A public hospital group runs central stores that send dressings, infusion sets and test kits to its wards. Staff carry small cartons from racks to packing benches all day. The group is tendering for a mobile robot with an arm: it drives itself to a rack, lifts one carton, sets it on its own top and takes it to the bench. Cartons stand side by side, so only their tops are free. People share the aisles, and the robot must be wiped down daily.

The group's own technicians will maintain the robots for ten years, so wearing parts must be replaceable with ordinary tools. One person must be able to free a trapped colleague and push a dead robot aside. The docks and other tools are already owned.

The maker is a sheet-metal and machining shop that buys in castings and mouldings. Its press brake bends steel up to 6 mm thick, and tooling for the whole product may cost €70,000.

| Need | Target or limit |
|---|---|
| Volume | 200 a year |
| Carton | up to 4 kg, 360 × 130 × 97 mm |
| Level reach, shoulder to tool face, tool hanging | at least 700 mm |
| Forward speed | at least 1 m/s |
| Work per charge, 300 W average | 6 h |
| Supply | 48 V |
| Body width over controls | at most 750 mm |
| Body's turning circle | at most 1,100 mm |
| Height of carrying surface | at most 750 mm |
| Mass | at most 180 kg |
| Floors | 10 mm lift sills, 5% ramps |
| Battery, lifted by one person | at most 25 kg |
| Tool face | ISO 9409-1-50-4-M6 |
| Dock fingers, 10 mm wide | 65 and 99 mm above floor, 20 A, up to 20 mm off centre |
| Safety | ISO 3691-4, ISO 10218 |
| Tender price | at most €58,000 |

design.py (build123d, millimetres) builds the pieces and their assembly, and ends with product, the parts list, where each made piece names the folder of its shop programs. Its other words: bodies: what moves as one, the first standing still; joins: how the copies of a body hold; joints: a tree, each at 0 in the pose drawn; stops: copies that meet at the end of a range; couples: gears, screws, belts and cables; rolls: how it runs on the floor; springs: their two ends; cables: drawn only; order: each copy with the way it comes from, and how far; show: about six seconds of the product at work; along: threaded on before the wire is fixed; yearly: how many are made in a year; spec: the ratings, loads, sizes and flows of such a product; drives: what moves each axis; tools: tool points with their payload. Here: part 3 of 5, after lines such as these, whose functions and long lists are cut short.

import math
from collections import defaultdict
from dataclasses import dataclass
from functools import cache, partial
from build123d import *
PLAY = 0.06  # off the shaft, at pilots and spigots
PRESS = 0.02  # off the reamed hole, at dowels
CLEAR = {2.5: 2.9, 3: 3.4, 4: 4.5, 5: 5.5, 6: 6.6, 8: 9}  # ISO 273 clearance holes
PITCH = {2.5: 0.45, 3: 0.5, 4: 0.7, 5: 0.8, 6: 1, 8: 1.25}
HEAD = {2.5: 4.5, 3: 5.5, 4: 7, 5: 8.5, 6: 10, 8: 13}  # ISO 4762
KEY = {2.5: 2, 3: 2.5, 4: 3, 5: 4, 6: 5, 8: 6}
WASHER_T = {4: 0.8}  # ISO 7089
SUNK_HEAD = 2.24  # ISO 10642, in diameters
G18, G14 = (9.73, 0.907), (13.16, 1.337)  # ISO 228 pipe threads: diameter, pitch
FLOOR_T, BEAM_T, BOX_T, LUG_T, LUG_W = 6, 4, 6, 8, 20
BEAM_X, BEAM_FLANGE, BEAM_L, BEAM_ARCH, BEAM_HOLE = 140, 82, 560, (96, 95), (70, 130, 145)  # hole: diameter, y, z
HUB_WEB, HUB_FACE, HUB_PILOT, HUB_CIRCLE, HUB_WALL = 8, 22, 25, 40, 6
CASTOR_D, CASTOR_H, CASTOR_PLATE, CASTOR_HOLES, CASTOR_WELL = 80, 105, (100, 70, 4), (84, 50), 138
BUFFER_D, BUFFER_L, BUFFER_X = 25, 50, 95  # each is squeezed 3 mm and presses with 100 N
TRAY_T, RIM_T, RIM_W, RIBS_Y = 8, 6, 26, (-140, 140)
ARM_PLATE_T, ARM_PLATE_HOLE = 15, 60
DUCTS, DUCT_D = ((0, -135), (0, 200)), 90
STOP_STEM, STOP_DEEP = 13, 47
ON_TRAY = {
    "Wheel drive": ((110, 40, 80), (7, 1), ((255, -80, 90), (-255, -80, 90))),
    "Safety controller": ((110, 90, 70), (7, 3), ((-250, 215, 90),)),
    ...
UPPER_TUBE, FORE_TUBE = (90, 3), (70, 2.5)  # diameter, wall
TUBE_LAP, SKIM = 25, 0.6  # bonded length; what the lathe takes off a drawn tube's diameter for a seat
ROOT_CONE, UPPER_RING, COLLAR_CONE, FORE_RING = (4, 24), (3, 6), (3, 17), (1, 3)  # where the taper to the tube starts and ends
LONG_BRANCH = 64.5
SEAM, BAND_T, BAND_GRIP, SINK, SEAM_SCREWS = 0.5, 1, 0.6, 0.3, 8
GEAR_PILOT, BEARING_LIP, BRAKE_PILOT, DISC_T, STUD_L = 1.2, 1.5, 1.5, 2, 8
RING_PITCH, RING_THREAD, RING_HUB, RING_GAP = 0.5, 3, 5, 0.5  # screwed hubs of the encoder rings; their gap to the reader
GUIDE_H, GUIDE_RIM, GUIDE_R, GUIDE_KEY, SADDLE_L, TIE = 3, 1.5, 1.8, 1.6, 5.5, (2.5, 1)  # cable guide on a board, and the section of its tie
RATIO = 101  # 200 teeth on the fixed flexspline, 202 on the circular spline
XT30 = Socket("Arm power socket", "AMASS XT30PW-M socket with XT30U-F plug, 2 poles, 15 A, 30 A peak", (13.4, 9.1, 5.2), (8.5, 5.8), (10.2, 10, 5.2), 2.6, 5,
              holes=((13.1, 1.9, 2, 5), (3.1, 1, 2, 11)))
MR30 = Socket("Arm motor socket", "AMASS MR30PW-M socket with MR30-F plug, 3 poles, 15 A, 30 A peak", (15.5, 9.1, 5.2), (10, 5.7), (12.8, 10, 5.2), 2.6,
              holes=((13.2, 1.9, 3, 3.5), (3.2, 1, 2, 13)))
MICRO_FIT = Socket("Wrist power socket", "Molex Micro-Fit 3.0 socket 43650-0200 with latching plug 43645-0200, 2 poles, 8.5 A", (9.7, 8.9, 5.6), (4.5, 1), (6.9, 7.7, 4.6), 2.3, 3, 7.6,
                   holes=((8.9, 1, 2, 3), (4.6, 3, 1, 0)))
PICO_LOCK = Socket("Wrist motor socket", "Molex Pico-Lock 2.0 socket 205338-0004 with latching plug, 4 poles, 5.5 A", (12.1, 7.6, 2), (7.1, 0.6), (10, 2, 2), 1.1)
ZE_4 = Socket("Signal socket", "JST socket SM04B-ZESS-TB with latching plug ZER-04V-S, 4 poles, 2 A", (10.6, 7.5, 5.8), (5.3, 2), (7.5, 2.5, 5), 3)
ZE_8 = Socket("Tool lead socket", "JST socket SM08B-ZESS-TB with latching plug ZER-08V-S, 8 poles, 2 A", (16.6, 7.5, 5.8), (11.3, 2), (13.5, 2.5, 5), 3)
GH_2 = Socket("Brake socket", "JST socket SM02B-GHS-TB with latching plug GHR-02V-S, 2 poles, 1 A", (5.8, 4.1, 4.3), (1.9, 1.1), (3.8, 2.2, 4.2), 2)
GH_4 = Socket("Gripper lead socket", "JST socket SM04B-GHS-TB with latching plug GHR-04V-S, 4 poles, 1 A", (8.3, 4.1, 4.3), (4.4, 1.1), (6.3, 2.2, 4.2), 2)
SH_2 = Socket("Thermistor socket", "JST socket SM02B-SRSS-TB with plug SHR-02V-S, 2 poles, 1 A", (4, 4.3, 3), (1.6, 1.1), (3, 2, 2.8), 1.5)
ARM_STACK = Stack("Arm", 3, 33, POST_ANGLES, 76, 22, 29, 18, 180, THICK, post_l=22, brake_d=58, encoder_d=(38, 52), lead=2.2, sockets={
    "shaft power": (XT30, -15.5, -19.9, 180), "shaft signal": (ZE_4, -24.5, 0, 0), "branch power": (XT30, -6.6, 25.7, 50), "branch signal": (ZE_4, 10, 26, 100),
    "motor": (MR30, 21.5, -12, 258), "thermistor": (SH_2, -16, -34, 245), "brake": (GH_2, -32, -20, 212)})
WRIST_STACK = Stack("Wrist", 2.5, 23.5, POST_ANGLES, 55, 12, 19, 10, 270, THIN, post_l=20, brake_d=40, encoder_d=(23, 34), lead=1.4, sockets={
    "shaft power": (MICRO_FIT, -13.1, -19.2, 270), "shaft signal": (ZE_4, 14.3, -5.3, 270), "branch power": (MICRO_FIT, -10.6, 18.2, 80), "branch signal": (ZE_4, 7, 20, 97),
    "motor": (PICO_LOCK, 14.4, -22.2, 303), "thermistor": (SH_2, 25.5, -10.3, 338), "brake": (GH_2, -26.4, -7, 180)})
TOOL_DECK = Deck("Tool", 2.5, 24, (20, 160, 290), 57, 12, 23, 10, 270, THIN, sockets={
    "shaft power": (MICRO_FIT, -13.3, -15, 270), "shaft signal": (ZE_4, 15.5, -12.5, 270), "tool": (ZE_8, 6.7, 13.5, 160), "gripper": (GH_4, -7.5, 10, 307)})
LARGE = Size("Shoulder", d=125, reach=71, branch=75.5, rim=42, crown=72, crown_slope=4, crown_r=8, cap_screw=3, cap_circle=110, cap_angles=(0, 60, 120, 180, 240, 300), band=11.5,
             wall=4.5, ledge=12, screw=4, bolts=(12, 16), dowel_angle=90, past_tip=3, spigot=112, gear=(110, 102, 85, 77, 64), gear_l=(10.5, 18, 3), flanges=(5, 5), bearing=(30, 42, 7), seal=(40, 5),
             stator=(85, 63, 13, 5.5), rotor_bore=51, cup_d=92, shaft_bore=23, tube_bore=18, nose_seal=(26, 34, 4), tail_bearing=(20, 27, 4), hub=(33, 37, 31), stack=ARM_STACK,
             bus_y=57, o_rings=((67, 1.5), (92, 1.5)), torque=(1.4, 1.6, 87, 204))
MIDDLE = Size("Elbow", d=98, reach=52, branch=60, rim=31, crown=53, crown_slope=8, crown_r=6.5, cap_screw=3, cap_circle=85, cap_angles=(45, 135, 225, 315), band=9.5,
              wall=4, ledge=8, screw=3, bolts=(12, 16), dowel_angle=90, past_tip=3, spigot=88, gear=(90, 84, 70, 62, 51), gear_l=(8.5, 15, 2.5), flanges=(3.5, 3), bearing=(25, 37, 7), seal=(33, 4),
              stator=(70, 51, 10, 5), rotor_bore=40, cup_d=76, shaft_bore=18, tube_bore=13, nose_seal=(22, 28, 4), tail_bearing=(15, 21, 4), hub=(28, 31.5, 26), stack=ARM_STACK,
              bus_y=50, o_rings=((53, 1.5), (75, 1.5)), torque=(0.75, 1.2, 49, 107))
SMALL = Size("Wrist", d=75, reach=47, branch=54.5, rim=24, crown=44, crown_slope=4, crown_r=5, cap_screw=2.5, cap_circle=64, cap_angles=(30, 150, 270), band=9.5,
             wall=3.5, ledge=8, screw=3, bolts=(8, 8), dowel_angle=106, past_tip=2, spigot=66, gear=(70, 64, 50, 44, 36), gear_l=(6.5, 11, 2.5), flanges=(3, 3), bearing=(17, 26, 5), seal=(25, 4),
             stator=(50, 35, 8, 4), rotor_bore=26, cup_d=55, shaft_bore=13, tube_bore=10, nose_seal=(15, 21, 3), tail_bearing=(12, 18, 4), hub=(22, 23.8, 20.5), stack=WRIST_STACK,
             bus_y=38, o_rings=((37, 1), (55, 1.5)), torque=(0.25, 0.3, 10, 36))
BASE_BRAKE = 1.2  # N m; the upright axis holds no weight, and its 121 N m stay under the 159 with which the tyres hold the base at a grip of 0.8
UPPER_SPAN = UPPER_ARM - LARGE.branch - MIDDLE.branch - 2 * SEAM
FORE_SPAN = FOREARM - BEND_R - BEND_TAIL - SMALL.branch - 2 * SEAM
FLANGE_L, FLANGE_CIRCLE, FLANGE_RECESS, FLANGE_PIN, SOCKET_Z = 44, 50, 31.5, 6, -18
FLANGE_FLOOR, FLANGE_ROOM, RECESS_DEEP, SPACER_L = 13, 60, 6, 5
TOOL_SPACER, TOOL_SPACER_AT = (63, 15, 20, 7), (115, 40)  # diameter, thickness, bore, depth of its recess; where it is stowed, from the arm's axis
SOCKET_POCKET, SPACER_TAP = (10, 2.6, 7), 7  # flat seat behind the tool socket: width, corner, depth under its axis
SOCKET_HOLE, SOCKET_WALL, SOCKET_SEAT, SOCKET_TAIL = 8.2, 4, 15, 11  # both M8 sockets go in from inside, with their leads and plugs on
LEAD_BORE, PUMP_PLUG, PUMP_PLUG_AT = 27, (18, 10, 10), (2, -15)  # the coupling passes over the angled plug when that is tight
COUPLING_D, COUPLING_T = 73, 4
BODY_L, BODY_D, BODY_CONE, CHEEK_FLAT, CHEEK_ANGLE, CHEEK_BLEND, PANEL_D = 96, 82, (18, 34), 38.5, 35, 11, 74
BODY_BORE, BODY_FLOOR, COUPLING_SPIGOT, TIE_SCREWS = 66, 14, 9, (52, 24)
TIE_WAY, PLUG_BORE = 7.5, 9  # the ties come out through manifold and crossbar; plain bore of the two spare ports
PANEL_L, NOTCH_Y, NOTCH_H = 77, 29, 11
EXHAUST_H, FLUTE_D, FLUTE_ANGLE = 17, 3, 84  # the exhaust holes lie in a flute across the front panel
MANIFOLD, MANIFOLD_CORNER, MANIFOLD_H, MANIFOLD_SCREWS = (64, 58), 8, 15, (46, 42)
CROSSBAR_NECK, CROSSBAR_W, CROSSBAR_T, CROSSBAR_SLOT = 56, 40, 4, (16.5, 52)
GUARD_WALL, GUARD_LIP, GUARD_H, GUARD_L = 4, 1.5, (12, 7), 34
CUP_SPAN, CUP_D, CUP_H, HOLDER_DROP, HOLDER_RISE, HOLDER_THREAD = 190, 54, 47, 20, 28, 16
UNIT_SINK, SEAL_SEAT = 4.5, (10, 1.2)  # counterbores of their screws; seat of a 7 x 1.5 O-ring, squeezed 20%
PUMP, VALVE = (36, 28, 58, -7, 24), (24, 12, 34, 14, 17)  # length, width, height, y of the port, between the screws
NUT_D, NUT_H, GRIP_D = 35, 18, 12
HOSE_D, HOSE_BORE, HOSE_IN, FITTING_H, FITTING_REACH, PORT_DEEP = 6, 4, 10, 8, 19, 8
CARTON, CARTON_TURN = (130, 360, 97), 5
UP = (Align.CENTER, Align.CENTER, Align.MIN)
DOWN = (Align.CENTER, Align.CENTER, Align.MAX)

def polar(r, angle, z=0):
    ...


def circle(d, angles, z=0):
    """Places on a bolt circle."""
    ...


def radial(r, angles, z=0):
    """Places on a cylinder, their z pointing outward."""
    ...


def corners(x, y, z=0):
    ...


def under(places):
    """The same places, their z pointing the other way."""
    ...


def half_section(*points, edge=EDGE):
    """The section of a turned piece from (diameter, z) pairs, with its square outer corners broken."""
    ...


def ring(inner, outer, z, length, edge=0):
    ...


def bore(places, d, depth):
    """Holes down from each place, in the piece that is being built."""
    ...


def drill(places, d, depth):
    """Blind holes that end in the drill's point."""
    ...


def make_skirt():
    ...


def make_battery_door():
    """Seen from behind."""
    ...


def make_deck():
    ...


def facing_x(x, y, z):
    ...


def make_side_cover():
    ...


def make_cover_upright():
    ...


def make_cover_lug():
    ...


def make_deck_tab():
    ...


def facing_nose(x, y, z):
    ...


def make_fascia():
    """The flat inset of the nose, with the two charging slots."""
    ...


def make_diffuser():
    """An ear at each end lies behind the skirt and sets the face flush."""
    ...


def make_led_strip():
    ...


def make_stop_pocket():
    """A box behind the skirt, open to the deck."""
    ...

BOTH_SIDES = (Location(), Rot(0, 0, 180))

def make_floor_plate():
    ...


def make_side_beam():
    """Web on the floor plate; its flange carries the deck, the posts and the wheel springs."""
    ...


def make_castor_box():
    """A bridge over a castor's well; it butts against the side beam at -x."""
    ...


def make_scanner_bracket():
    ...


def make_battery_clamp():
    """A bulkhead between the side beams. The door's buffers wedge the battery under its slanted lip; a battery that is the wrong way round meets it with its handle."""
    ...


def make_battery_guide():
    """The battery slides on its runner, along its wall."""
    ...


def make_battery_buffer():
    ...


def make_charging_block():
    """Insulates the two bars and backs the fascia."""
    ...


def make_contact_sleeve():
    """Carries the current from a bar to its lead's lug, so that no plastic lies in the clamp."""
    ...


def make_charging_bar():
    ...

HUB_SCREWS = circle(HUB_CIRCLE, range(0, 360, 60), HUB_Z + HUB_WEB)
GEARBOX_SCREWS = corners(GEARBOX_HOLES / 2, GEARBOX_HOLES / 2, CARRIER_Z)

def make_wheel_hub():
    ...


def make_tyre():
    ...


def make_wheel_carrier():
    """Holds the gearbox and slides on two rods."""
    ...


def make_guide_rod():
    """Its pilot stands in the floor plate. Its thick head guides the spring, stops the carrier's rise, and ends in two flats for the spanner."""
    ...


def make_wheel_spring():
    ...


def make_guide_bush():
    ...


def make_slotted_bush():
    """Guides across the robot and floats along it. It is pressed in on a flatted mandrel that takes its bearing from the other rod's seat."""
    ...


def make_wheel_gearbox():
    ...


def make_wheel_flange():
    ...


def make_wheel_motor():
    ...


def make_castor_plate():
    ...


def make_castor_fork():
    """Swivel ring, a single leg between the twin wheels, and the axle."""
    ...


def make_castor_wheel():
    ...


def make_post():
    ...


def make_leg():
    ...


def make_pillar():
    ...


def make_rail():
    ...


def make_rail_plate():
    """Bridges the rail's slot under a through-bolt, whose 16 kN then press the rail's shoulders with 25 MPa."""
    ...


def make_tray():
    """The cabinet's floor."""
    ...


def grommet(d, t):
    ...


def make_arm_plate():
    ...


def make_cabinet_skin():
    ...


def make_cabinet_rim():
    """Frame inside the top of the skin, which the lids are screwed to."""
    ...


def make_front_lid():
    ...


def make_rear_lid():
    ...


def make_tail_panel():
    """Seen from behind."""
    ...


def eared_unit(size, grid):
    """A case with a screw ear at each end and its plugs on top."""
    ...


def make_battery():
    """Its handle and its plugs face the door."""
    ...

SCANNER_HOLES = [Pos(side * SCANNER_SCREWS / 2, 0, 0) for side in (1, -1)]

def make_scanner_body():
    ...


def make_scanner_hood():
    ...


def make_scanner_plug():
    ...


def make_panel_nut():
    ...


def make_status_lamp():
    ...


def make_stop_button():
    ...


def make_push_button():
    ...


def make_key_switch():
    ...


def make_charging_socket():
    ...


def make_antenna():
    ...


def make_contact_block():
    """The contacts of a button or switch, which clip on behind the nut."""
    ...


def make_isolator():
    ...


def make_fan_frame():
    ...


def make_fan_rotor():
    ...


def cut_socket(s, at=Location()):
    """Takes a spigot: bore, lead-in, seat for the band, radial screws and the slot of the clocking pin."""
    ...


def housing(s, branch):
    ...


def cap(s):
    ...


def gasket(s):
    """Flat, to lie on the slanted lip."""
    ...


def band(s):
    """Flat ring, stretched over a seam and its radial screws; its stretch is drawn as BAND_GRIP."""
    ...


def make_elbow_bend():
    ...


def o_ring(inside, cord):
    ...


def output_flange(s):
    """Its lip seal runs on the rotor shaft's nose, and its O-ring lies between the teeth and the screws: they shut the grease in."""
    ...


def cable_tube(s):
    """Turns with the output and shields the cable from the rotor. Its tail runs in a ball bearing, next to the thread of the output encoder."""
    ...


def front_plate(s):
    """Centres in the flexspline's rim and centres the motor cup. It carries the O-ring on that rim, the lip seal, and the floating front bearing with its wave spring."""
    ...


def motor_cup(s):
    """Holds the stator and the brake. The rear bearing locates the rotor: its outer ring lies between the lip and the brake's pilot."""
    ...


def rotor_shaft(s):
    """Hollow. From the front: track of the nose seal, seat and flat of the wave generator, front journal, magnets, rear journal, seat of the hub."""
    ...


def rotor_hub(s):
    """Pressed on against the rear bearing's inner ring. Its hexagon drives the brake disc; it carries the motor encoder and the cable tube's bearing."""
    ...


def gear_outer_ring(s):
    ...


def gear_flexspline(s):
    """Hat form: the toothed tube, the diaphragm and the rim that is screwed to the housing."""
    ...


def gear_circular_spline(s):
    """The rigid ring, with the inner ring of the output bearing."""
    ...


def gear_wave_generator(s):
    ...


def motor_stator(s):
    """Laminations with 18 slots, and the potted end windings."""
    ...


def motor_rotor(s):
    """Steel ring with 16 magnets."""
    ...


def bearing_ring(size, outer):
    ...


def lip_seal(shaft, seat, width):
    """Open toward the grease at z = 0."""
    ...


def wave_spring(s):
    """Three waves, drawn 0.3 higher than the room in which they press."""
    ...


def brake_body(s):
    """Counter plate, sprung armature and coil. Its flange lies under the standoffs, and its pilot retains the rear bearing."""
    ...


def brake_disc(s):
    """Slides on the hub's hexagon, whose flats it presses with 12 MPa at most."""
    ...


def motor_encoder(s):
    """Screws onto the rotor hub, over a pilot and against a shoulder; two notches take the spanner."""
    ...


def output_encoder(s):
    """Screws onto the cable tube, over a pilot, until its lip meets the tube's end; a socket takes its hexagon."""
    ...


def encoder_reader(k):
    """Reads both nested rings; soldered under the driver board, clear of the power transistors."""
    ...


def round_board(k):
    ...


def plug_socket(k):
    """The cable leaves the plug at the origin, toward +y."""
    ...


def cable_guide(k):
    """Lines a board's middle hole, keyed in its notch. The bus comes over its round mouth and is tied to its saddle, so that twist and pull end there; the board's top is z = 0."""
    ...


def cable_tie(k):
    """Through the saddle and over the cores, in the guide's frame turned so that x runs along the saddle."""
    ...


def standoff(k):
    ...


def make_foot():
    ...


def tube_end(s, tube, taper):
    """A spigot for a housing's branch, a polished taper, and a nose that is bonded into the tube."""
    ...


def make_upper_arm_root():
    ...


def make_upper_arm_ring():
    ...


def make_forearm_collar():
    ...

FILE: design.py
def make_forearm_ring():
    return tube_end(SMALL, FORE_TUBE, FORE_RING)


def arm_tube(tube, length):
    """Drawn tube with a bored seat in each end."""
    outside, inside, lap = tube[0], tube[0] - 2 * tube[1], TUBE_LAP + 0.5
    seat = inside + SKIM
    with BuildPart() as part:
        revolve(half_section((seat, 0), (outside, 0), (outside, length), (seat, length), (seat, length - lap), (inside, length - lap - 1), (inside, lap + 1), (seat, lap)), Axis.Z)
    return part.part


def make_upper_arm_tube():
    return arm_tube(UPPER_TUBE, UPPER_SPAN - ROOT_CONE[1] - UPPER_RING[1])


def make_forearm_tube():
    return arm_tube(FORE_TUBE, FORE_SPAN - COLLAR_CONE[1] - FORE_RING[1])


FLANGE_ANGLES = (45, 135, 225, 315)
TOOL_SOCKET = radial(SMALL.r - 1, [270], SOCKET_Z)[0]
FACE_SOCKET = under([Pos(0, 0, RECESS_DEEP - FLANGE_L)])[0]
TOOL_PLUG_L, TOOL_PLUG_ARM = 27, (9, 12)  # its arm: diameter, reach
TOOL_FLOOR = Pos(0, 0, FLANGE_FLOOR - FLANGE_L) * Rot(0, 0, 180)  # the tool board's flat faces the tool socket


def socket_pocket():
    with BuildSketch(Plane.XY.offset(SOCKET_Z - SOCKET_POCKET[2])) as floor, Locations((0, TOOL_SOCKET.position.Y + SOCKET_WALL)):
        RectangleRounded(SOCKET_SEAT, *SOCKET_POCKET[:2], align=(Align.CENTER, Align.MIN))
    return floor.sketch


def make_tool_flange():
    s, face = SMALL, -FLANGE_L
    with BuildPart() as part:
        revolve(half_section((FLANGE_RECESS, face), (s.d, face), (s.d, -SEAM), (FLANGE_ROOM, -SEAM), (FLANGE_ROOM, face + FLANGE_FLOOR), (0, face + FLANGE_FLOOR),
                             (0, face + RECESS_DEEP), (FLANGE_RECESS, face + RECESS_DEEP)), Axis.Z)
        bore([FACE_SOCKET], SOCKET_HOLE, SOCKET_WALL)  # for the gripper's socket
        bore([TOOL_FLOOR], SOCKET_SEAT, FLANGE_FLOOR - RECESS_DEEP - SOCKET_WALL)
        bore([TOOL_FLOOR * p for p in TOOL_DECK.posts], TOOL_DECK.screw, SPACER_TAP)
        extrude(socket_pocket(), SOCKET_POCKET[2] - SOCKET_Z, mode=Mode.SUBTRACT)
        cut_socket(s)
        bore(under(circle(FLANGE_CIRCLE, FLANGE_ANGLES, face)), 6, FLANGE_FLOOR)
        bore(under(circle(FLANGE_CIRCLE, [90], face)), FLANGE_PIN + PRESS, 8)
        bore([TOOL_SOCKET * Pos(0, 0, 2)], 12, 2)
        bore([TOOL_SOCKET], SOCKET_HOLE, SOCKET_WALL)  # M8 tool socket, IEC 61076-2-104
    return part.part


def make_tool_socket():
    """Its hexagon bears behind the wall, whose outside is z = 0."""
    with BuildPart() as part:
        Cylinder(4, SOCKET_TAIL, align=DOWN)
        Cylinder(4, 6, align=UP)
        with BuildSketch(Plane.XY.offset(-SOCKET_WALL)):
            RegularPolygon(5, 6, major_radius=False, rotation=30)
        extrude(amount=-3)
        bore([Pos(0, 0, 6)], 5.5, 3)
    return part.part


def make_socket_nut():
    with BuildPart() as part:
        with BuildSketch():
            RegularPolygon(5, 6, major_radius=False)
            Circle(4, mode=Mode.SUBTRACT)
        extrude(amount=2.5)
    return part.part


def make_tool_plug():
    """Angled M8 plug on the pump's lead, in its socket's frame."""
    arm, reach = TOOL_PLUG_ARM
    with BuildPart() as part:
        revolve(half_section((8, 2.5), (10, 2.5), (10, TOOL_PLUG_L), (0, TOOL_PLUG_L), (0, 6), (8, 6)), Axis.Z)
        with Locations(facing_x(0, 0, TOOL_PLUG_L - arm / 2 - 1)):
            Cylinder(arm / 2, reach, align=DOWN)
    return part.part


# ---------------------------------------------------------------- arm: the made pieces of each size of joint


def make_shoulder_housing():
    return housing(LARGE, LARGE.branch)


def make_elbow_housing():
    return housing(MIDDLE, MIDDLE.branch)


def make_wrist_housing():
    return housing(SMALL, SMALL.branch)


def make_long_wrist_housing():
    return housing(SMALL, LONG_BRANCH)


def make_shoulder_cap():
    return cap(LARGE)


def make_elbow_cap():
    return cap(MIDDLE)


def make_wrist_cap():
    return cap(SMALL)


def make_shoulder_gasket():
    return gasket(LARGE)


def make_elbow_gasket():
    return gasket(MIDDLE)


def make_wrist_gasket():
    return gasket(SMALL)


def make_shoulder_band():
    return band(LARGE)


def make_elbow_band():
    return band(MIDDLE)


def make_wrist_band():
    return band(SMALL)


def make_shoulder_output_flange():
    return output_flange(LARGE)


def make_elbow_output_flange():
    return output_flange(MIDDLE)


def make_wrist_output_flange():
    return output_flange(SMALL)


def make_shoulder_cable_tube():
    return cable_tube(LARGE)


def make_elbow_cable_tube():
    return cable_tube(MIDDLE)


def make_wrist_cable_tube():
    return cable_tube(SMALL)


def make_shoulder_front_plate():
    return front_plate(LARGE)


def make_elbow_front_plate():
    return front_plate(MIDDLE)


def make_wrist_front_plate():
    return front_plate(SMALL)


def make_shoulder_motor_cup():
    return motor_cup(LARGE)


def make_elbow_motor_cup():
    return motor_cup(MIDDLE)


def make_wrist_motor_cup():
    return motor_cup(SMALL)


def make_shoulder_rotor_shaft():
    return rotor_shaft(LARGE)


def make_elbow_rotor_shaft():
    return rotor_shaft(MIDDLE)


def make_wrist_rotor_shaft():
    return rotor_shaft(SMALL)


def make_shoulder_rotor_hub():
    return rotor_hub(LARGE)


def make_elbow_rotor_hub():
    return rotor_hub(MIDDLE)


def make_wrist_rotor_hub():
    return rotor_hub(SMALL)


def make_elbow_driver_board():
    return round_board(ARM_STACK)


def make_arm_driver_board():
    return round_board(ARM_STACK)

def make_wrist_driver_board():
    return round_board(WRIST_STACK)


def make_tool_board():
    return round_board(TOOL_DECK)


def make_arm_cable_guide():
    return cable_guide(ARM_STACK)


def make_wrist_cable_guide():
    return cable_guide(WRIST_STACK)


# ---------------------------------------------------------------- gripper; z = 0 is the tool flange's face

BODY_END = -COUPLING_T - BODY_L
CROSSBAR_Z = BODY_END - MANIFOLD_H - CROSSBAR_T
PORT_Z = BODY_END - MANIFOLD_H / 2
TIES = corners(TIE_SCREWS[0] / 2, TIE_SCREWS[1] / 2)
MANIFOLD_HOLES = corners(MANIFOLD_SCREWS[0] / 2, MANIFOLD_SCREWS[1] / 2)
SIDE_PORTS = [side * facing_x(MANIFOLD[0] / 2, 0, PORT_Z) for side in BOTH_SIDES]
EXHAUST = [facing_nose(x, -PANEL_D / 2, BODY_END + EXHAUST_H) for x in range(-8, 9, 4)]
NOTCH_HOLES = [facing_nose(x, -NOTCH_Y, BODY_END + NOTCH_H / 2) for x in (-8.5, 8.5)]
END_PORTS = [side * facing_nose(0, -MANIFOLD[1] / 2, PORT_Z) for side in BOTH_SIDES]


def unit_screws(unit):
    return [Pos(side * unit[4] / 2, unit[3], 0) for side in (1, -1)]


def make_coupling():
    boss, spigot, low = FLANGE_RECESS - PLAY, BODY_BORE - PLAY, -COUPLING_T - COUPLING_SPIGOT
    with BuildPart() as part:
        revolve(half_section((LEAD_BORE, low), (spigot, low), (spigot, -COUPLING_T), (COUPLING_D, -COUPLING_T), (COUPLING_D, 0), (boss, 0), (boss, 4.5), (LEAD_BORE, 4.5)), Axis.Z)
        with Locations(*under(circle(FLANGE_CIRCLE, FLANGE_ANGLES, low))):
            CounterBoreHole(CLEAR[6] / 2, HEAD[6] / 2 + 0.25, 6.5)
        bore(TIES, 4, -low)
        bore(circle(FLANGE_CIRCLE, [90]), FLANGE_PIN - PRESS, -low)
    return part.part


def make_tool_spacer():
    """Goes between the tool flange and a tool with a solid boss, which the gripper's socket would keep off the face. The tool's side is z = 0."""
    d, t, hole, recess = TOOL_SPACER
    boss, top = FLANGE_RECESS - PLAY, t + 4.5
    with BuildPart() as part:
        revolve(half_section((FLANGE_RECESS, 0), (d, 0), (d, t), (boss, t), (boss, top), (hole, top), (hole, recess), (FLANGE_RECESS, recess)), Axis.Z)
        bore(circle(FLANGE_CIRCLE, FLANGE_ANGLES, t), CLEAR[6], t)
        bore(circle(FLANGE_CIRCLE, [90], t), FLANGE_PIN - PRESS, 7)
        bore(circle(FLANGE_CIRCLE, [90], t - 7), FLANGE_PIN + PRESS, t - 7)  # for the tool's pin
    return part.part


def body_waist():
    """What is left of the round body: two panels, and two flat cheeks that blend into them."""
    with BuildSketch() as waist:
        Circle(PANEL_D / 2)
        Rectangle(2 * CHEEK_FLAT, BODY_D * math.sin(math.radians(CHEEK_ANGLE)))
        fillet([v for v in waist.vertices() if abs(v.X) < CHEEK_FLAT - 1], CHEEK_BLEND)
    return waist.sketch


def body_section():
    top, floor = -COUPLING_T, BODY_END + BODY_FLOOR
    return half_section((0, BODY_END), (BODY_D - 6, BODY_END), (BODY_D, BODY_END + 5), (BODY_D, top - BODY_CONE[1]), (SMALL.d, top - BODY_CONE[0]), (SMALL.d, top), (BODY_BORE, top), (BODY_BORE, floor), (0, floor))


def make_gripper_body():
    with BuildPart() as part:
        revolve(body_section(), Axis.Z)
        with BuildSketch(Plane.XY.offset(BODY_END)):  # the panels between the two cheeks
            Rectangle(2 * BODY_D, 2 * BODY_D)
            add(body_waist(), mode=Mode.SUBTRACT)
        extrude(amount=PANEL_L, mode=Mode.SUBTRACT)
        with Locations((0, -NOTCH_Y, BODY_END)):
            Box(BODY_D, BODY_D, NOTCH_H, align=(Align.CENTER, Align.MAX, Align.MIN), mode=Mode.SUBTRACT)
        ends = circle(PANEL_D, [270 + side * FLUTE_ANGLE / 2 for side in (-1, 1)], BODY_END + EXHAUST_H)
        with BuildSketch(Plane(ends[0].position, z_dir=polar(1, -FLUTE_ANGLE / 2))):
            Circle(FLUTE_D / 2)
        revolve(axis=Axis.Z, revolution_arc=FLUTE_ANGLE, mode=Mode.SUBTRACT)
        for end in ends:
            with Locations(end):
                Sphere(FLUTE_D / 2, mode=Mode.SUBTRACT)
        bore(EXHAUST, 2.4, 7)
        bore(NOTCH_HOLES, 3, 6)
        base = Pos(0, 0, BODY_END)
        for m, places in ((4, TIES), (3, unit_screws(PUMP) + unit_screws(VALVE))):
            bore(under([base * p for p in places]), CLEAR[m], BODY_FLOOR)
            bore(under([base * p for p in places]), HEAD[m] + 0.5, UNIT_SINK)
        bore(under([base * p for p in MANIFOLD_HOLES]), 4, 11)
        bore(under([Pos(0, unit[3], BODY_END) for unit in (PUMP, VALVE)]), 4.2, BODY_FLOOR)
    return part.part


def make_manifold():
    with BuildPart() as part:
        with BuildSketch(Plane.XY.offset(BODY_END)) as outline:
            Rectangle(*MANIFOLD)
            chamfer(outline.vertices(), MANIFOLD_CORNER)
        extrude(amount=-MANIFOLD_H)
        bore([Pos(0, 0, BODY_END) * p for p in MANIFOLD_HOLES], CLEAR[4], MANIFOLD_H)
        bore([Pos(0, 0, BODY_END) * p for p in TIES], TIE_WAY, MANIFOLD_H)
        bore(SIDE_PORTS, G18[0], PORT_DEEP)
        drill(END_PORTS, PLUG_BORE, PORT_DEEP)
        bore([SIDE_PORTS[0], END_PORTS[0]], 5.2, MANIFOLD[0])  # galleries
        bore([Pos(0, unit[3], BODY_END) for unit in (PUMP, VALVE)], 4.2, MANIFOLD_H / 2)
        bore([Pos(0, unit[3], BODY_END) for unit in (PUMP, VALVE)], *SEAL_SEAT)  # O-ring seats
    return part.part


def make_crossbar():
    w, l, end = MANIFOLD[0] / 2, MANIFOLD[1] / 2 - MANIFOLD_CORNER, CROSSBAR_W / 2
    with BuildPart() as part:
        with BuildSketch():
            Polygon(*[(side * x, side * y) for side in (1, -1) for x, y in ((end, -CROSSBAR_NECK), (w, -l), (w, l), (end, CROSSBAR_NECK))], align=None)
            SlotCenterToCenter(CUP_SPAN, CROSSBAR_W, rotation=90)
            with GridLocations(0, CUP_SPAN + CROSSBAR_SLOT[0] - CROSSBAR_SLOT[1], 1, 2):
                SlotOverall(CROSSBAR_SLOT[1], CROSSBAR_SLOT[0], rotation=90, mode=Mode.SUBTRACT)
            with Locations(*MANIFOLD_HOLES):
                Circle(CLEAR[4] / 2, mode=Mode.SUBTRACT)
            with Locations(*TIES):
                Circle(TIE_WAY / 2, mode=Mode.SUBTRACT)
        extrude(amount=CROSSBAR_T)
    return part.part


def make_guard():
    """Slides over an end of the crossbar; the cup's axis is z, and the tip points to +y."""
    r = CROSSBAR_W / 2

    def horseshoe(radius):
        with BuildSketch() as shape:
            Circle(radius)
            Rectangle(2 * radius, GUARD_L, align=(Align.CENTER, Align.MAX))
        return shape.sketch

    with BuildPart() as part:
        extrude(horseshoe(r + GUARD_WALL), GUARD_H[0] / 2, both=True)
        extrude(horseshoe(r - GUARD_LIP), GUARD_H[0], both=True, mode=Mode.SUBTRACT)
        with BuildSketch(Plane.YZ):
            Polygon(*[(y, side * h / 2) for side in (1, -1) for y, h in ((-GUARD_L, GUARD_H[1]), (0, GUARD_H[0]), (2 * r, GUARD_H[0]))[::-side]], align=None)
        extrude(amount=2 * r, both=True, mode=Mode.INTERSECT)
        extrude(horseshoe(r + 0.1), CROSSBAR_T / 2 + 0.1, both=True, mode=Mode.SUBTRACT)
    return part.part


GRIPS = circle(NUT_D + 8, range(0, 360, 60), 3)  # for the fingers, round a holder's nut
HOLDER_TOP = CROSSBAR_T + HOLDER_RISE


def make_cup_holder():
    """Hollow stem through the crossbar, whose underside is z = 0."""
    thread_end = CROSSBAR_T + NUT_H
    with BuildPart() as part:
        revolve(half_section((G14[0], -HOLDER_DROP), (21, -HOLDER_DROP), (21, -11), (33, -5), (33, 0), (HOLDER_THREAD - 1.6, 0), (HOLDER_THREAD - 1.6, 2.5), (HOLDER_THREAD, 2.5), (HOLDER_THREAD, thread_end),
                             (14, thread_end), (14, HOLDER_TOP), (G18[0], HOLDER_TOP), (G18[0], HOLDER_TOP - 10), (6.5, HOLDER_TOP - 10), (6.5, 12 - HOLDER_DROP), (G14[0], 12 - HOLDER_DROP), edge=0.4), Axis.Z)
    return part.part


def make_holder_nut():
    with BuildPart() as part:
        revolve(half_section((HOLDER_THREAD, 0), (NUT_D, 0), (NUT_D, 9), (NUT_D - 4, 11), (24, 12), (22, NUT_H), (HOLDER_THREAD, NUT_H)), Axis.Z)
        bore(under(GRIPS), GRIP_D, NUT_H)
    return part.part


def make_suction_cup():
    """Bellows cup with its G1/4 stud; the stud's shoulder is z = 0."""
    r, low = CUP_D / 2, -CUP_H
    with BuildPart() as part:
        with BuildSketch(Plane.XZ):
            with BuildLine():
                Polyline((3, 7), (G14[0] / 2, 7), (G14[0] / 2, 0), (9.3, 0), (9.3, -6), (10.5, -6.5), (10.5, -10))
                ThreePointArc((10.5, -10), (15, -21), (r - 1.5, -29.5))
                ThreePointArc((r - 1.5, -29.5), (r, -32), (r - 1.5, -34.5))
                ThreePointArc((r - 1.5, -34.5), (r - 5.5, -39), (r - 1, -43.5))
                Polyline((r - 1, -43.5), (r, -45), (r - 0.5, low), (r - 2.5, low), (r - 8.5, -39), (r - 3, -32), (12.5, -21.5), (7, -11), (3, -11), (3, 7))
            make_face()
        revolve(axis=Axis.Z)
    return part.part


def make_hose_elbow():
    """Push-in elbow, G1/8; the hose leaves along x."""
    with BuildPart() as part:
        Cylinder(G18[0] / 2, 5.5, align=DOWN)
        with BuildSketch():
            RegularPolygon(6, 6, major_radius=False)
        extrude(amount=2.5)
        Cylinder(4.2, FITTING_H, align=UP)
        outlet = facing_x(0, 0, FITTING_H)
        add(outlet * revolve(half_section((0, -4.8), (9.6, -4.8), (9.6, 8), (11.5, 9), (11.5, FITTING_REACH - 3), (9, FITTING_REACH - 3), (9, FITTING_REACH), (0, FITTING_REACH), edge=1), Axis.Z, mode=Mode.PRIVATE))
        bore([Pos(0, 0, FITTING_H + 1)], 4, 16)
        bore([outlet * Pos(0, 0, FITTING_REACH)], 4.2, FITTING_REACH + 2)
        bore([outlet * Pos(0, 0, FITTING_REACH)], HOSE_D - 0.2, HOSE_IN)  # collet and seal grip the hose
    return part.part


def make_hose():
    """From the floor of the manifold's elbow to that of a cup's."""
    start = Vector(MANIFOLD[0] / 2 + FITTING_H, FITTING_REACH - HOSE_IN, PORT_Z)
    end = Vector(FITTING_REACH - HOSE_IN, CUP_SPAN / 2, CROSSBAR_Z + HOLDER_TOP + FITTING_H)
    leaves, arrives = start + (0, HOSE_IN + 2, 0), end + (HOSE_IN + 2, 0, 0)
    with BuildPart() as part:
        with BuildLine() as way:
            Line(start, leaves)
            Bezier(leaves, leaves + (0, 34, 0), arrives + (36, 0, 0), arrives)
            Line(arrives, end)
        with BuildSketch(Plane(start, z_dir=(0, 1, 0))):
            Circle(HOSE_D / 2)
            Circle(HOSE_BORE / 2, mode=Mode.SUBTRACT)
        sweep(path=way.wire())
    return part.part


def make_port_plug():
    """Pushed in with its grip level; the soft hollow stem seals, and the vacuum draws it home."""
    with BuildPart() as part:
        revolve(half_section((6, -7), (PLUG_BORE + 0.4, -7), (PLUG_BORE + 0.4, 0), (6, 0)), Axis.Z)
        Cylinder(6, 4, align=UP)
        with Locations((0, 0, 4)):
            Box(19, 12, 6, align=UP)
        fillet(part.edges().group_by(Axis.Z)[-1], 1.5)
    return part.part


def flange_mounted(unit):
    """Pump or valve, screwed down over its port."""
    with BuildPart() as part:
        with BuildSketch(), Locations((0, unit[3])):
            RectangleRounded(unit[0], unit[1], 3)
        extrude(amount=unit[2])
        bore(under(unit_screws(unit)), 3, 8)
        bore(under([Pos(0, unit[3])]), 4.2, 10)
        bore(under([Pos(0, unit[3])]), *SEAL_SEAT)
    return part.part


def make_vacuum_pump():
    """Its lead is unplugged from the socket on its top."""
    with BuildPart() as part:
        add(flange_mounted(PUMP))
        with Locations((*PUMP_PLUG_AT, PUMP[2])):
            Box(*PUMP_PLUG, align=(Align.MAX, Align.CENTER, Align.MIN))
    return part.part


def make_carton():
    with BuildPart() as part:
        Box(*CARTON, align=DOWN)
        with Locations((0, 0, -3)):
            Box(*[side - 6 for side in CARTON], align=DOWN, mode=Mode.SUBTRACT)
    return part.part


# ---------------------------------------------------------------- standard fasteners


def cut_hexagon(z, across, depth):
    with BuildSketch(Plane.XY.offset(z)) as socket:
        RegularPolygon(across / 2, 6, major_radius=False)
    extrude(socket.sketch, -depth, mode=Mode.SUBTRACT)


def cap_screw(m, length):
    with BuildPart() as part:
        revolve(half_section((0, -length), (m, -length), (m, 0), (HEAD[m], 0), (HEAD[m], m), (0, m), edge=m / 10), Axis.Z)
        cut_hexagon(m, KEY[m], 0.55 * m)
    return part.part


def sunk_screw(m, length):
    with BuildPart() as part:
        revolve(half_section((0, -length), (m, -length), (m, -(SUNK_HEAD - 1) * m / 2), (SUNK_HEAD * m, 0), (0, 0), edge=m / 10), Axis.Z)
        cut_hexagon(0, KEY[m] * 0.8, 0.4 * m)
    return part.part


def button_screw(m, length):
    with BuildPart() as part:
        revolve(half_section((0, -length), (m, -length), (m, 0), (1.9 * m, 0), (1.9 * m, 0.1 * m), (1.5 * m, 0.38 * m), (0.8 * m, 0.55 * m), (0, 0.55 * m), edge=0), Axis.Z)
        cut_hexagon(0.55 * m, KEY[m] * 0.8, 0.35 * m)
    return part.part


def dowel(d, length):
    with BuildPart() as part:
        revolve(half_section((0, 0), (d, 0), (d, length), (0, length), edge=d / 10), Axis.Z)
    return part.part


def lock_nut(m, hexagon, height):
    with BuildPart() as part:
        with BuildSketch():
            RegularPolygon(HEAD[m] / 2, 6, major_radius=False)
        extrude(amount=hexagon)
        Cylinder(0.47 * HEAD[m], height, align=UP)
        bore([Pos(0, 0, height)], m, height)
    return part.part


def make_clinch_nut():
    with BuildPart() as part:
        revolve(half_section((4, -0.9), (5.4, -0.9), (5.4, 0), (7.9, 0), (7.9, 2), (4, 2), edge=0), Axis.Z)
    return part.part


# ---------------------------------------------------------------- the list of pieces

SHAPES, PIECES = {}, {}
GREY, CHARCOAL, BLUE, SLATE, BLACK, SILVER = "#757677 paint", "#2e3035 paint", "#18aef5 plastic", "#38393b anodised aluminium", "black plastic", "#c4c6c9 plastic"
ALLOY, SHEET_ALLOY, STEEL, POLISHED = "aluminium 6061-T6", "aluminium 5052-H32", "mild steel S235", "polished aluminium"


def xyz(v):
    return [round(c, 4) for c in (v.position if isinstance(v, Location) else Vector(v))]


def heading(place, way=(0, 0, 1)):
    """A direction of a place's own frame, in the product's."""
    return xyz(((place * Pos(*way)).position - place.position).normalized())


def threads(places, d, depth, pitch=None, male=False):
    """Threads that run down from each place."""
    return [{"male": male, "d": d, "pitch": pitch or PITCH[d], "from": xyz(p), "to": xyz(p * Pos(0, 0, -depth))} for p in places]


def made(material, finish, *makers, name=None, **more):
    for maker in makers:
        folder = maker.__name__.removeprefix("make_")
        piece = name or folder.replace("_", " ").capitalize()
        SHAPES[piece], PIECES[piece] = maker, {"folder": folder, "material": material, "finish": finish, **more}


def bought(name, maker, sold_as, finish=None, material=None, grams=None, **more):
    facts = {"bought": sold_as, "finish": finish, "material": material, "grams": grams, **more}
    SHAPES[name], PIECES[name] = maker, {key: fact for key, fact in facts.items() if fact}
    return name


made(SHEET_ALLOY, GREY, make_skirt, make_deck, make_deck_tab, make_side_cover, make_battery_door)
made(ALLOY, GREY, make_stop_pocket)
made("ABS", GREY, make_fascia)
made("acrylic", "#10e0ff plastic", make_diffuser)
made(STEEL, "black paint", make_floor_plate, make_side_beam, make_castor_box, make_cover_upright, make_cover_lug, make_battery_clamp)
made(STEEL, "zinc steel", make_scanner_bracket, make_rail_plate)
made("acetal (POM)", BLACK, make_charging_block, make_battery_guide)
made("copper", "copper", make_charging_bar)
made(ALLOY, "aluminium", make_wheel_hub, make_wheel_carrier, make_arm_plate)
made("rubber NR", "#d9741c plastic", make_tyre)
made("steel C45", "steel", make_guide_rod)
made("phosphor bronze", "bronze", make_slotted_bush)
made("spring steel", "blackened steel", make_wheel_spring)
made("aluminium 6063-T6", "black anodised aluminium", make_post)
made("aluminium 6063-T6", "aluminium", make_leg, make_pillar, make_rail)
made(SHEET_ALLOY, "aluminium", make_tray)
made("steel DC01", GREY, make_cabinet_skin, make_front_lid, make_rear_lid, make_tail_panel)
made(STEEL, GREY, make_cabinet_rim)

made("aluminium A356", CHARCOAL, make_shoulder_housing, make_elbow_housing, make_wrist_housing, make_long_wrist_housing, make_elbow_bend)
made("ABS", BLUE, make_shoulder_cap, make_elbow_cap, make_wrist_cap)
made("rubber NBR", "black rubber", make_shoulder_gasket, make_elbow_gasket, make_wrist_gasket)
made("silicone", "#2e3035 plastic", make_shoulder_band, make_elbow_band, make_wrist_band)
made("silicone", SILVER, make_shoulder_band, name="Foot band")
made("silicone", SILVER, make_wrist_band, name="Tool band")
made(ALLOY, "aluminium", make_shoulder_output_flange, make_elbow_output_flange, make_wrist_output_flange, make_shoulder_front_plate, make_elbow_front_plate, make_wrist_front_plate)
made(ALLOY, "aluminium", make_shoulder_motor_cup, make_elbow_motor_cup, make_wrist_motor_cup)
for size, tube, hub in ((LARGE, make_shoulder_cable_tube, make_shoulder_rotor_hub), (MIDDLE, make_elbow_cable_tube, make_elbow_rotor_hub), (SMALL, make_wrist_cable_tube, make_wrist_rotor_hub)):
    made(ALLOY, "aluminium", tube, threads=threads([Pos(0, 0, size.tube_end)], size.tube_d, RING_THREAD, RING_PITCH, True))
    made("steel C45", "steel", hub, threads=threads([Pos(0, 0, size.encoder_z + RING_HUB)], size.hub[2], RING_THREAD, RING_PITCH, True))
made("alloy steel 42CrMo4", "steel", make_shoulder_rotor_shaft, make_elbow_rotor_shaft, make_wrist_rotor_shaft)
made(ALLOY, POLISHED, make_foot, make_upper_arm_root, make_upper_arm_tube, make_upper_arm_ring, make_forearm_collar, make_forearm_tube, make_forearm_ring, make_tool_flange)

made(ALLOY, SLATE, make_coupling, make_tool_spacer, make_gripper_body, make_manifold)
made(SHEET_ALLOY, SLATE, make_crossbar)
made("resin", "white plastic", make_guard)
made(ALLOY, SLATE, make_cup_holder, threads=threads([Pos(0, 0, CROSSBAR_T + NUT_H)], HOLDER_THREAD, NUT_H + 0.5, 1, True))
made(ALLOY, SLATE, make_holder_nut, threads=threads([Pos(0, 0, NUT_H)], HOLDER_THREAD, NUT_H, 1))

made("FR4", "green plastic", make_arm_driver_board, make_elbow_driver_board, make_wrist_driver_board, make_tool_board)
made("resin", BLACK, make_arm_cable_guide, make_wrist_cable_guide)

GEAR_MOTOR = "planetary gear motor 48 V 400 W, 20:1, 24 Nm, with encoder, brake and flange output"
bought("Wheel motor", make_wheel_motor, GEAR_MOTOR, "black paint", "aluminium", 1700)
bought("Wheel gearbox", make_wheel_gearbox, GEAR_MOTOR, "aluminium", "steel", 1100, threads=threads(GEARBOX_SCREWS, 5, 10))
bought("Wheel flange", make_wheel_flange, GEAR_MOTOR, "steel", "steel", 450, threads=threads([Pos(0, 0, -HUB_WEB) * p for p in HUB_SCREWS], 5, 9))
bought("Guide bush", make_guide_bush, "sintered bronze bush 12 x 16 x 20", "bronze", "sintered bronze", 12)
CASTOR = f"twin-wheel swivel castor {CASTOR_D} mm, 150 kg, plate 100 x 70"
bought("Castor plate", make_castor_plate, CASTOR, "zinc steel", "steel", 300)
bought("Castor fork", make_castor_fork, CASTOR, "zinc steel", "steel", 500)
bought("Castor wheel", make_castor_wheel, CASTOR, "#1f3f8f plastic", "PA6", 150)
bought("Battery", make_battery, "LiFePO4 battery 48 V 40 Ah, 60 A, with protection circuit, thermistor and handle", "#27476e paint", "aluminium", 19000)
bought("Battery buffer", make_battery_buffer, f"rubber buffer {BUFFER_D} x {BUFFER_L}, with a steel M6 insert", "black rubber", "rubber NR", 35, threads=threads([Location()], 6, 10))
SCANNER_SOLD = "safety laser scanner 275 degrees, 24 V 4 W, with Ethernet for its scan data"
bought("Scanner body", make_scanner_body, SCANNER_SOLD, "light grey paint", "aluminium", 380, threads=threads(under(SCANNER_HOLES), 4, 10))
bought("Scanner hood", make_scanner_hood, SCANNER_SOLD, BLACK, "PC", 90)
bought("Scanner plug", make_scanner_plug, SCANNER_SOLD, "#1f3f8f plastic", "PC", 60)
bought("LED strip", make_led_strip, "flexible LED strip 24 V 6 W, 8 mm wide", "#10e0ff plastic", "PET", 8)
PANEL_THREAD = threads([Location()], 22, STOP_STEM, 1.5, True)
bought("Status lamp", make_status_lamp, "signal lamp 52 mm, LED 24 V 1 W, for a 22 mm hole", "#5cff8f plastic", "PC", 45, threads=PANEL_THREAD)
STOP_SOLD = "emergency stop button for a 22 mm hole, 30 mm head, twist release, two NC contacts"
bought("Stop button", make_stop_button, STOP_SOLD, "red plastic", "PA6", 23, threads=PANEL_THREAD)
bought("Stop contacts", make_contact_block, STOP_SOLD, "grey plastic", "PA6", 28)
CONTACTS = {"Stop button": "Stop contacts"}
for control, maker, sold_as, finish in (
    ("Reset button", make_push_button, "reset button for a 22 mm hole, flush, one NO contact", "#1f5fd0 plastic"),
    ("Arm release button", make_push_button, "hold-to-run button for a 22 mm hole, flush, two NO contacts", "white plastic"),
    ("Joint selector", make_key_switch, "key-operated coding switch for a 22 mm hole, off and six positions", "chrome"),
    ("Wheel release switch", make_key_switch, "key switch for a 22 mm hole, two positions, two NO and two positive-opening NC contacts", BLACK),
):
    bought(control, maker, sold_as, finish, "PA6", 18, threads=PANEL_THREAD)
    CONTACTS[control] = bought(f"{control} contacts", make_contact_block, sold_as, "grey plastic", "PA6", 28)
bought("Charging socket", make_charging_socket, "touch-proof charging socket for a 22 mm hole, 2 poles 60 V 20 A and 2 pilot contacts", BLACK, "PA6", 30, threads=PANEL_THREAD)
bought("Antenna", make_antenna, "WLAN dome antenna 2.4 and 5 GHz for a 22 mm hole, with coaxial lead", BLACK, "ASA", 40, threads=PANEL_THREAD)
bought("Isolator", make_isolator, "rotary battery isolator switch, one pole, 60 V 200 A, flange 72 x 72", "red plastic", "PA6", 200)
bought("Panel nut", make_panel_nut, "panel nut M22 x 1.5", BLACK, "PA6", 4, threads=threads([Location()], 22, 6, 1.5))
bought("Fan frame", make_fan_frame, "axial fan 80 x 80 x 25, 24 V 2.4 W, with closed corners", BLACK, "PBT-GF30", 55)
bought("Fan rotor", make_fan_rotor, "axial fan 80 x 80 x 25, 24 V 2.4 W, with closed corners", BLACK, "PBT-GF30", 30)
for place_of_use, hole, thickness in (("Duct", DUCT_D, TRAY_T), ("Beam", BEAM_HOLE[0], BEAM_T), ("Arm plate", ARM_PLATE_HOLE, ARM_PLATE_T)):
    bought(f"{place_of_use} grommet", partial(grommet, hole, thickness), f"rubber grommet for a {hole} mm hole in {thickness} mm", "black rubber", "rubber", 15)
bought("Contact sleeve", make_contact_sleeve, "copper spacer 7 x 4.3 x 15", "copper", "copper")
bought("Lock nut M4", partial(lock_nut, 4, 3.2, 5), "ISO10511 M4")
bought("Lock nut M8", partial(lock_nut, 8, 6.8, 9.2), "ISO7040 M8")
bought("Washer M4", partial(ring, 4.3, 9, 0, WASHER_T[4]), "ISO7089 M4")
bought("Clinch nut", make_clinch_nut, "CLINCH M4")
for unit, sold_as, finish, grams in (
    ("Wheel drive", "servo drive 48 V, 15 A, 30 A peak, with a separate 24 V logic supply, CANopen, safe stop 1, encoder echo, brake output and 24 V brake release input", "black paint", 420),
    ("Safety controller", "safety controller 24 V 5 W, 24 safe inputs, 12 safe outputs of 2 A, with two-encoder speed monitor and Ethernet", "#e6b800 plastic", 550),
    ("Contactor", "DC contactor 48 V 100 A, with mirror contact, coil 24 V 2 W", BLACK, 250),
    ("Precharge relay", "precharge relay 48 V with 22 ohm resistor, coil 24 V 1 W", BLACK, 90),
    ("Navigation computer", "fanless navigation computer 24 V 25 W, with inertial sensor, CAN, five Ethernet ports and 24 V outputs", "aluminium", 1300),
    ("Arm controller", "robot controller 48 V 25 A, with brake chopper, safe stop inputs, safe limits on the tool's place, speed and tilt, joint bus and standby supply", "light grey paint", 5500),
    ("Terminal rail", "fused distribution block 48 V and 24 V, 80 A", "grey plastic", 450),
    ("Converter", "DC-DC converter 48 V to 24 V, 10 A", "aluminium", 600),
    ("Main fuse", "fuse holder with fuse 58 V 60 A", BLACK, 80),
    ("Charge fuse", "fuse holder with two fuses 58 V 25 A and a common stud", BLACK, 70),
    ("Brake relay", "safety relay with two force-guided NO contacts in series, 60 V 2 A, and a monitoring contact, coils 24 V 1 W", "#e6b800 plastic", 110),
    ("Radio", "industrial WLAN client 24 V 5 W, powered over Ethernet, with antenna socket", "grey plastic", 280),
):
    bought(unit, partial(eared_unit, *ON_TRAY[unit][:2]), sold_as, finish, "PA6" if "plastic" in finish else "aluminium", grams)

for size, reducer_grams, motor_grams, brake_grams, encoder_grams in ((LARGE, (460, 95, 560, 170), (332, 120), 190, (52, 12)), (MIDDLE, (245, 60, 340, 85), (192, 72), 160, (58, 13)), (SMALL, (135, 35, 130, 30), (83, 33), 70, (22, 5))):
    outside, inside, stack, _ = size.stator
    reducer = f"strain wave reducer, high-torque hat type, {size.gear[0]} mm, {RATIO - 1}:1, {size.torque[2]} Nm, with sealed crossed roller bearing"
    motor = f"frameless motor {outside} x {stack}, {size.torque[0]} Nm, wound for 3100 rpm at 48 V, with a 10k thermistor in the winding"
    bearing = {17: "BEARING 6803", 25: "BEARING 6805"}.get(size.bearing[0], "thin section ball bearing 6806, 30 x 42 x 7")
    tapped = threads(under(circle(size.gear[3], size.output_angles, size.spline_z)), size.screw, 3.5 * size.screw)
    bought(f"{size.name} output bearing", partial(gear_outer_ring, size), reducer, "steel", "steel", reducer_grams[0])
    bought(f"{size.name} flexspline", partial(gear_flexspline, size), reducer, "steel", "steel", reducer_grams[1])
    bought(f"{size.name} circular spline", partial(gear_circular_spline, size), reducer, "steel", "steel", reducer_grams[2], threads=tapped)
    bought(f"{size.name} wave generator", partial(gear_wave_generator, size), reducer, "steel", "steel", reducer_grams[3])
    bought(f"{size.name} stator", partial(motor_stator, size), motor, "copper", "steel", motor_grams[0])
    bought(f"{size.name} rotor", partial(motor_rotor, size), motor, "blackened steel", "steel", motor_grams[1])
    for axis, torque in [(size.name, size.torque[1]), *[("Base", BASE_BRAKE)] * (size is LARGE)]:
        brake = f"spring-applied brake {size.stack.brake_d} mm, 48 V 4 W, {torque} Nm, for a {size.hub[0]} mm hexagon hub"
        bought(f"{axis} brake", partial(brake_body, size), brake, "zinc steel", "steel", brake_grams)
        bought(f"{axis} brake disc", partial(brake_disc, size), brake, "brown plastic", "phenolic laminate", brake_grams // 20)
    bought(f"{size.name} motor encoder", partial(motor_encoder, size), f"magnetic encoder ring {size.stack.encoder_d[1]} mm, 17 bit, with threaded hub", "blackened steel", "steel", encoder_grams[0],
           threads=threads([Pos(0, 0, size.encoder_z + RING_HUB)], size.hub[2], RING_THREAD - 2 * RING_PITCH, RING_PITCH))
    bought(f"{size.name} output encoder", partial(output_encoder, size), f"magnetic encoder ring {size.stack.encoder_d[0]} mm, 19 bit absolute, with threaded hub", "blackened steel", "steel", encoder_grams[1],
           threads=threads([Pos(0, 0, size.tube_end)], size.tube_d, RING_THREAD - 2 * RING_PITCH, RING_PITCH))
    bought(f"{size.name} bearing inner ring", partial(bearing_ring, size.bearing, False), bearing, "steel", "steel")
    bought(f"{size.name} bearing outer ring", partial(bearing_ring, size.bearing, True), bearing, "steel", "steel")
    tail_bearing = "thin section ball bearing {} x {} x {}, sealed".format(*size.tail_bearing)
    bought(f"{size.name} tail bearing inner ring", partial(bearing_ring, size.tail_bearing, False), tail_bearing, "steel", "steel")
    bought(f"{size.name} tail bearing outer ring", partial(bearing_ring, size.tail_bearing, True), tail_bearing, "steel", "steel")
    bought(f"{size.name} nose seal", partial(lip_seal, *size.nose_seal), "rotary shaft seal {} x {} x {}, NBR".format(*size.nose_seal), "black rubber", "rubber NBR")
    bought(f"{size.name} shaft seal", partial(lip_seal, size.bearing[0], *size.seal), f"rotary shaft seal {size.bearing[0]} x {size.seal[0]} x {size.seal[1]}, NBR", "black rubber", "rubber NBR")
    for seat, (inside, cord) in zip(("output", "front"), size.o_rings):
        bought(f"{size.name} {seat} O-ring", partial(o_ring, inside, cord), f"ORING {inside}x{cord}", "black rubber", "rubber NBR")
    bought(f"{size.name} wave spring", partial(wave_spring, size), f"wave spring washer for a {size.bearing[1]} mm bearing", "blackened steel", "spring steel", flexible=True)
for stack in (ARM_STACK, WRIST_STACK):
    posts = threads([Location()], stack.screw, STUD_L, male=True) + threads([Pos(0, 0, stack.post_l)], stack.screw, 6)
    bought(f"{stack.name} standoff", partial(standoff, stack), f"hexagon standoff M{stack.screw} x {stack.post_l}, male and female", "brass", "brass", threads=posts)
    bought(f"{stack.name} encoder reader", partial(encoder_reader, stack), f"dual-track encoder read head for {stack.encoder_d[1]} mm rings, 3.3 V 0.1 W", BLACK, "FR4")
    bought(f"{stack.name} cable tie", partial(cable_tie, stack), f"cable tie {TIE[0]} x 100", "white plastic", "PA6", flexible=True)
for kind in (XT30, MR30, MICRO_FIT, PICO_LOCK, ZE_4, ZE_8, GH_2, GH_4, SH_2):
    bought(kind.name, partial(plug_socket, kind), kind.sold_as, "#e6b800 plastic" if kind in (XT30, MR30) else BLACK if kind is MICRO_FIT else "white plastic", "PA6")

SOCKET_THREAD = threads([Pos(0, 0, 6)], 8, 6 + SOCKET_WALL, 1, True)
bought("Tool socket", make_tool_socket, "rear-mounted circular panel socket M8, 8 poles, 30 V 1.5 A, with plugged lead", "chrome", "brass", 8, threads=SOCKET_THREAD)
bought("Gripper socket", make_tool_socket, "rear-mounted circular panel socket M8, 4 poles, 30 V 4 A, with plugged lead", "chrome", "brass", 8, threads=SOCKET_THREAD)
bought("Socket nut", make_socket_nut, "thin panel nut M8 x 1", "chrome", "brass", 1, threads=threads([Pos(0, 0, 2.5)], 8, 2.5, 1))
bought("Board spacer", partial(ring, 2.7, 5, 0, SPACER_L), f"round spacer 5 x 2.7 x {SPACER_L}", "brass", "brass")
bought("Tool plug", make_tool_plug, "angled circular plug M8, 4 poles, 30 V 4 A", BLACK, "PA6", 6, threads=threads([Pos(0, 0, 6)], 8, 3.5, 1))
bought("Vacuum pump", make_vacuum_pump, "diaphragm vacuum pump 24 V 10 W, 12 l/min, with intake filter, check valve, pressure sensor, RS-485 node and a latching 4-pole plug", BLACK, "PA6", 130, threads=threads(under(unit_screws(PUMP)), 3, 8))
bought("Release valve", partial(flange_mounted, VALVE), "solenoid valve 2/2, normally closed, 24 V 1 W", BLACK, "PA6", 25, threads=threads(under(unit_screws(VALVE)), 3, 8))
bought("Port seal", partial(o_ring, 7, 1.5), "ORING 7x1.5")
PORT_THREAD = threads([Location()], G18[0], 5.5, G18[1], True)
bought("Hose elbow", make_hose_elbow, "push-in elbow G1/8, 6 mm tube, swivelling, with its sealing ring", "white plastic", "PBT-GF30", 9, threads=PORT_THREAD)
bought("Hose", make_hose, "polyurethane hose 6 x 4", "white plastic", "TPU", tube=HOSE_D)
bought("Port plug", make_port_plug, f"push-in sealing plug for a {PLUG_BORE} mm bore, with grip", "white plastic", "TPE", 3)
bought("Suction cup", make_suction_cup, "bellows suction cup 54 mm, G1/4, with its sealing ring", "#3f7a63 plastic", "TPU", 28, threads=threads([Pos(0, 0, 7)], G14[0], 7, G14[1], True))
bought("Carton", make_carton, "corrugated carton 360 x 130 x 97", "#c99a5b paint", "card", 150, prop=True)

SCREWS = {"Cap": ("ISO4762", cap_screw), "Sunk": ("ISO10642", sunk_screw), "Button": ("ISO7380", button_screw)}


def pin(d, length):
    return bought(f"Dowel {d}x{length}", partial(dowel, d, length), f"ISO2338 {d}x{length}")


# ---------------------------------------------------------------- putting it together

PLACES, BODIES = defaultdict(list), defaultdict(list, base=[])
JOINS, JOINTS, DRIVES, COUPLES, STOPS, SPRINGS, ORDER = [], [], [], [], [], [], []
HERE = Location()
ABOVE, BELOW = (0, 0, 1), (0, 0, -1)


def place(name, body, at):
    PLACES[name].append(at)
    BODIES[body].append(f"{name}-{len(PLACES[name])}")
    return BODIES[body][-1]


def join(kind, host, *copies):
    JOINS.extend([copy, host, kind] for copy in copies)
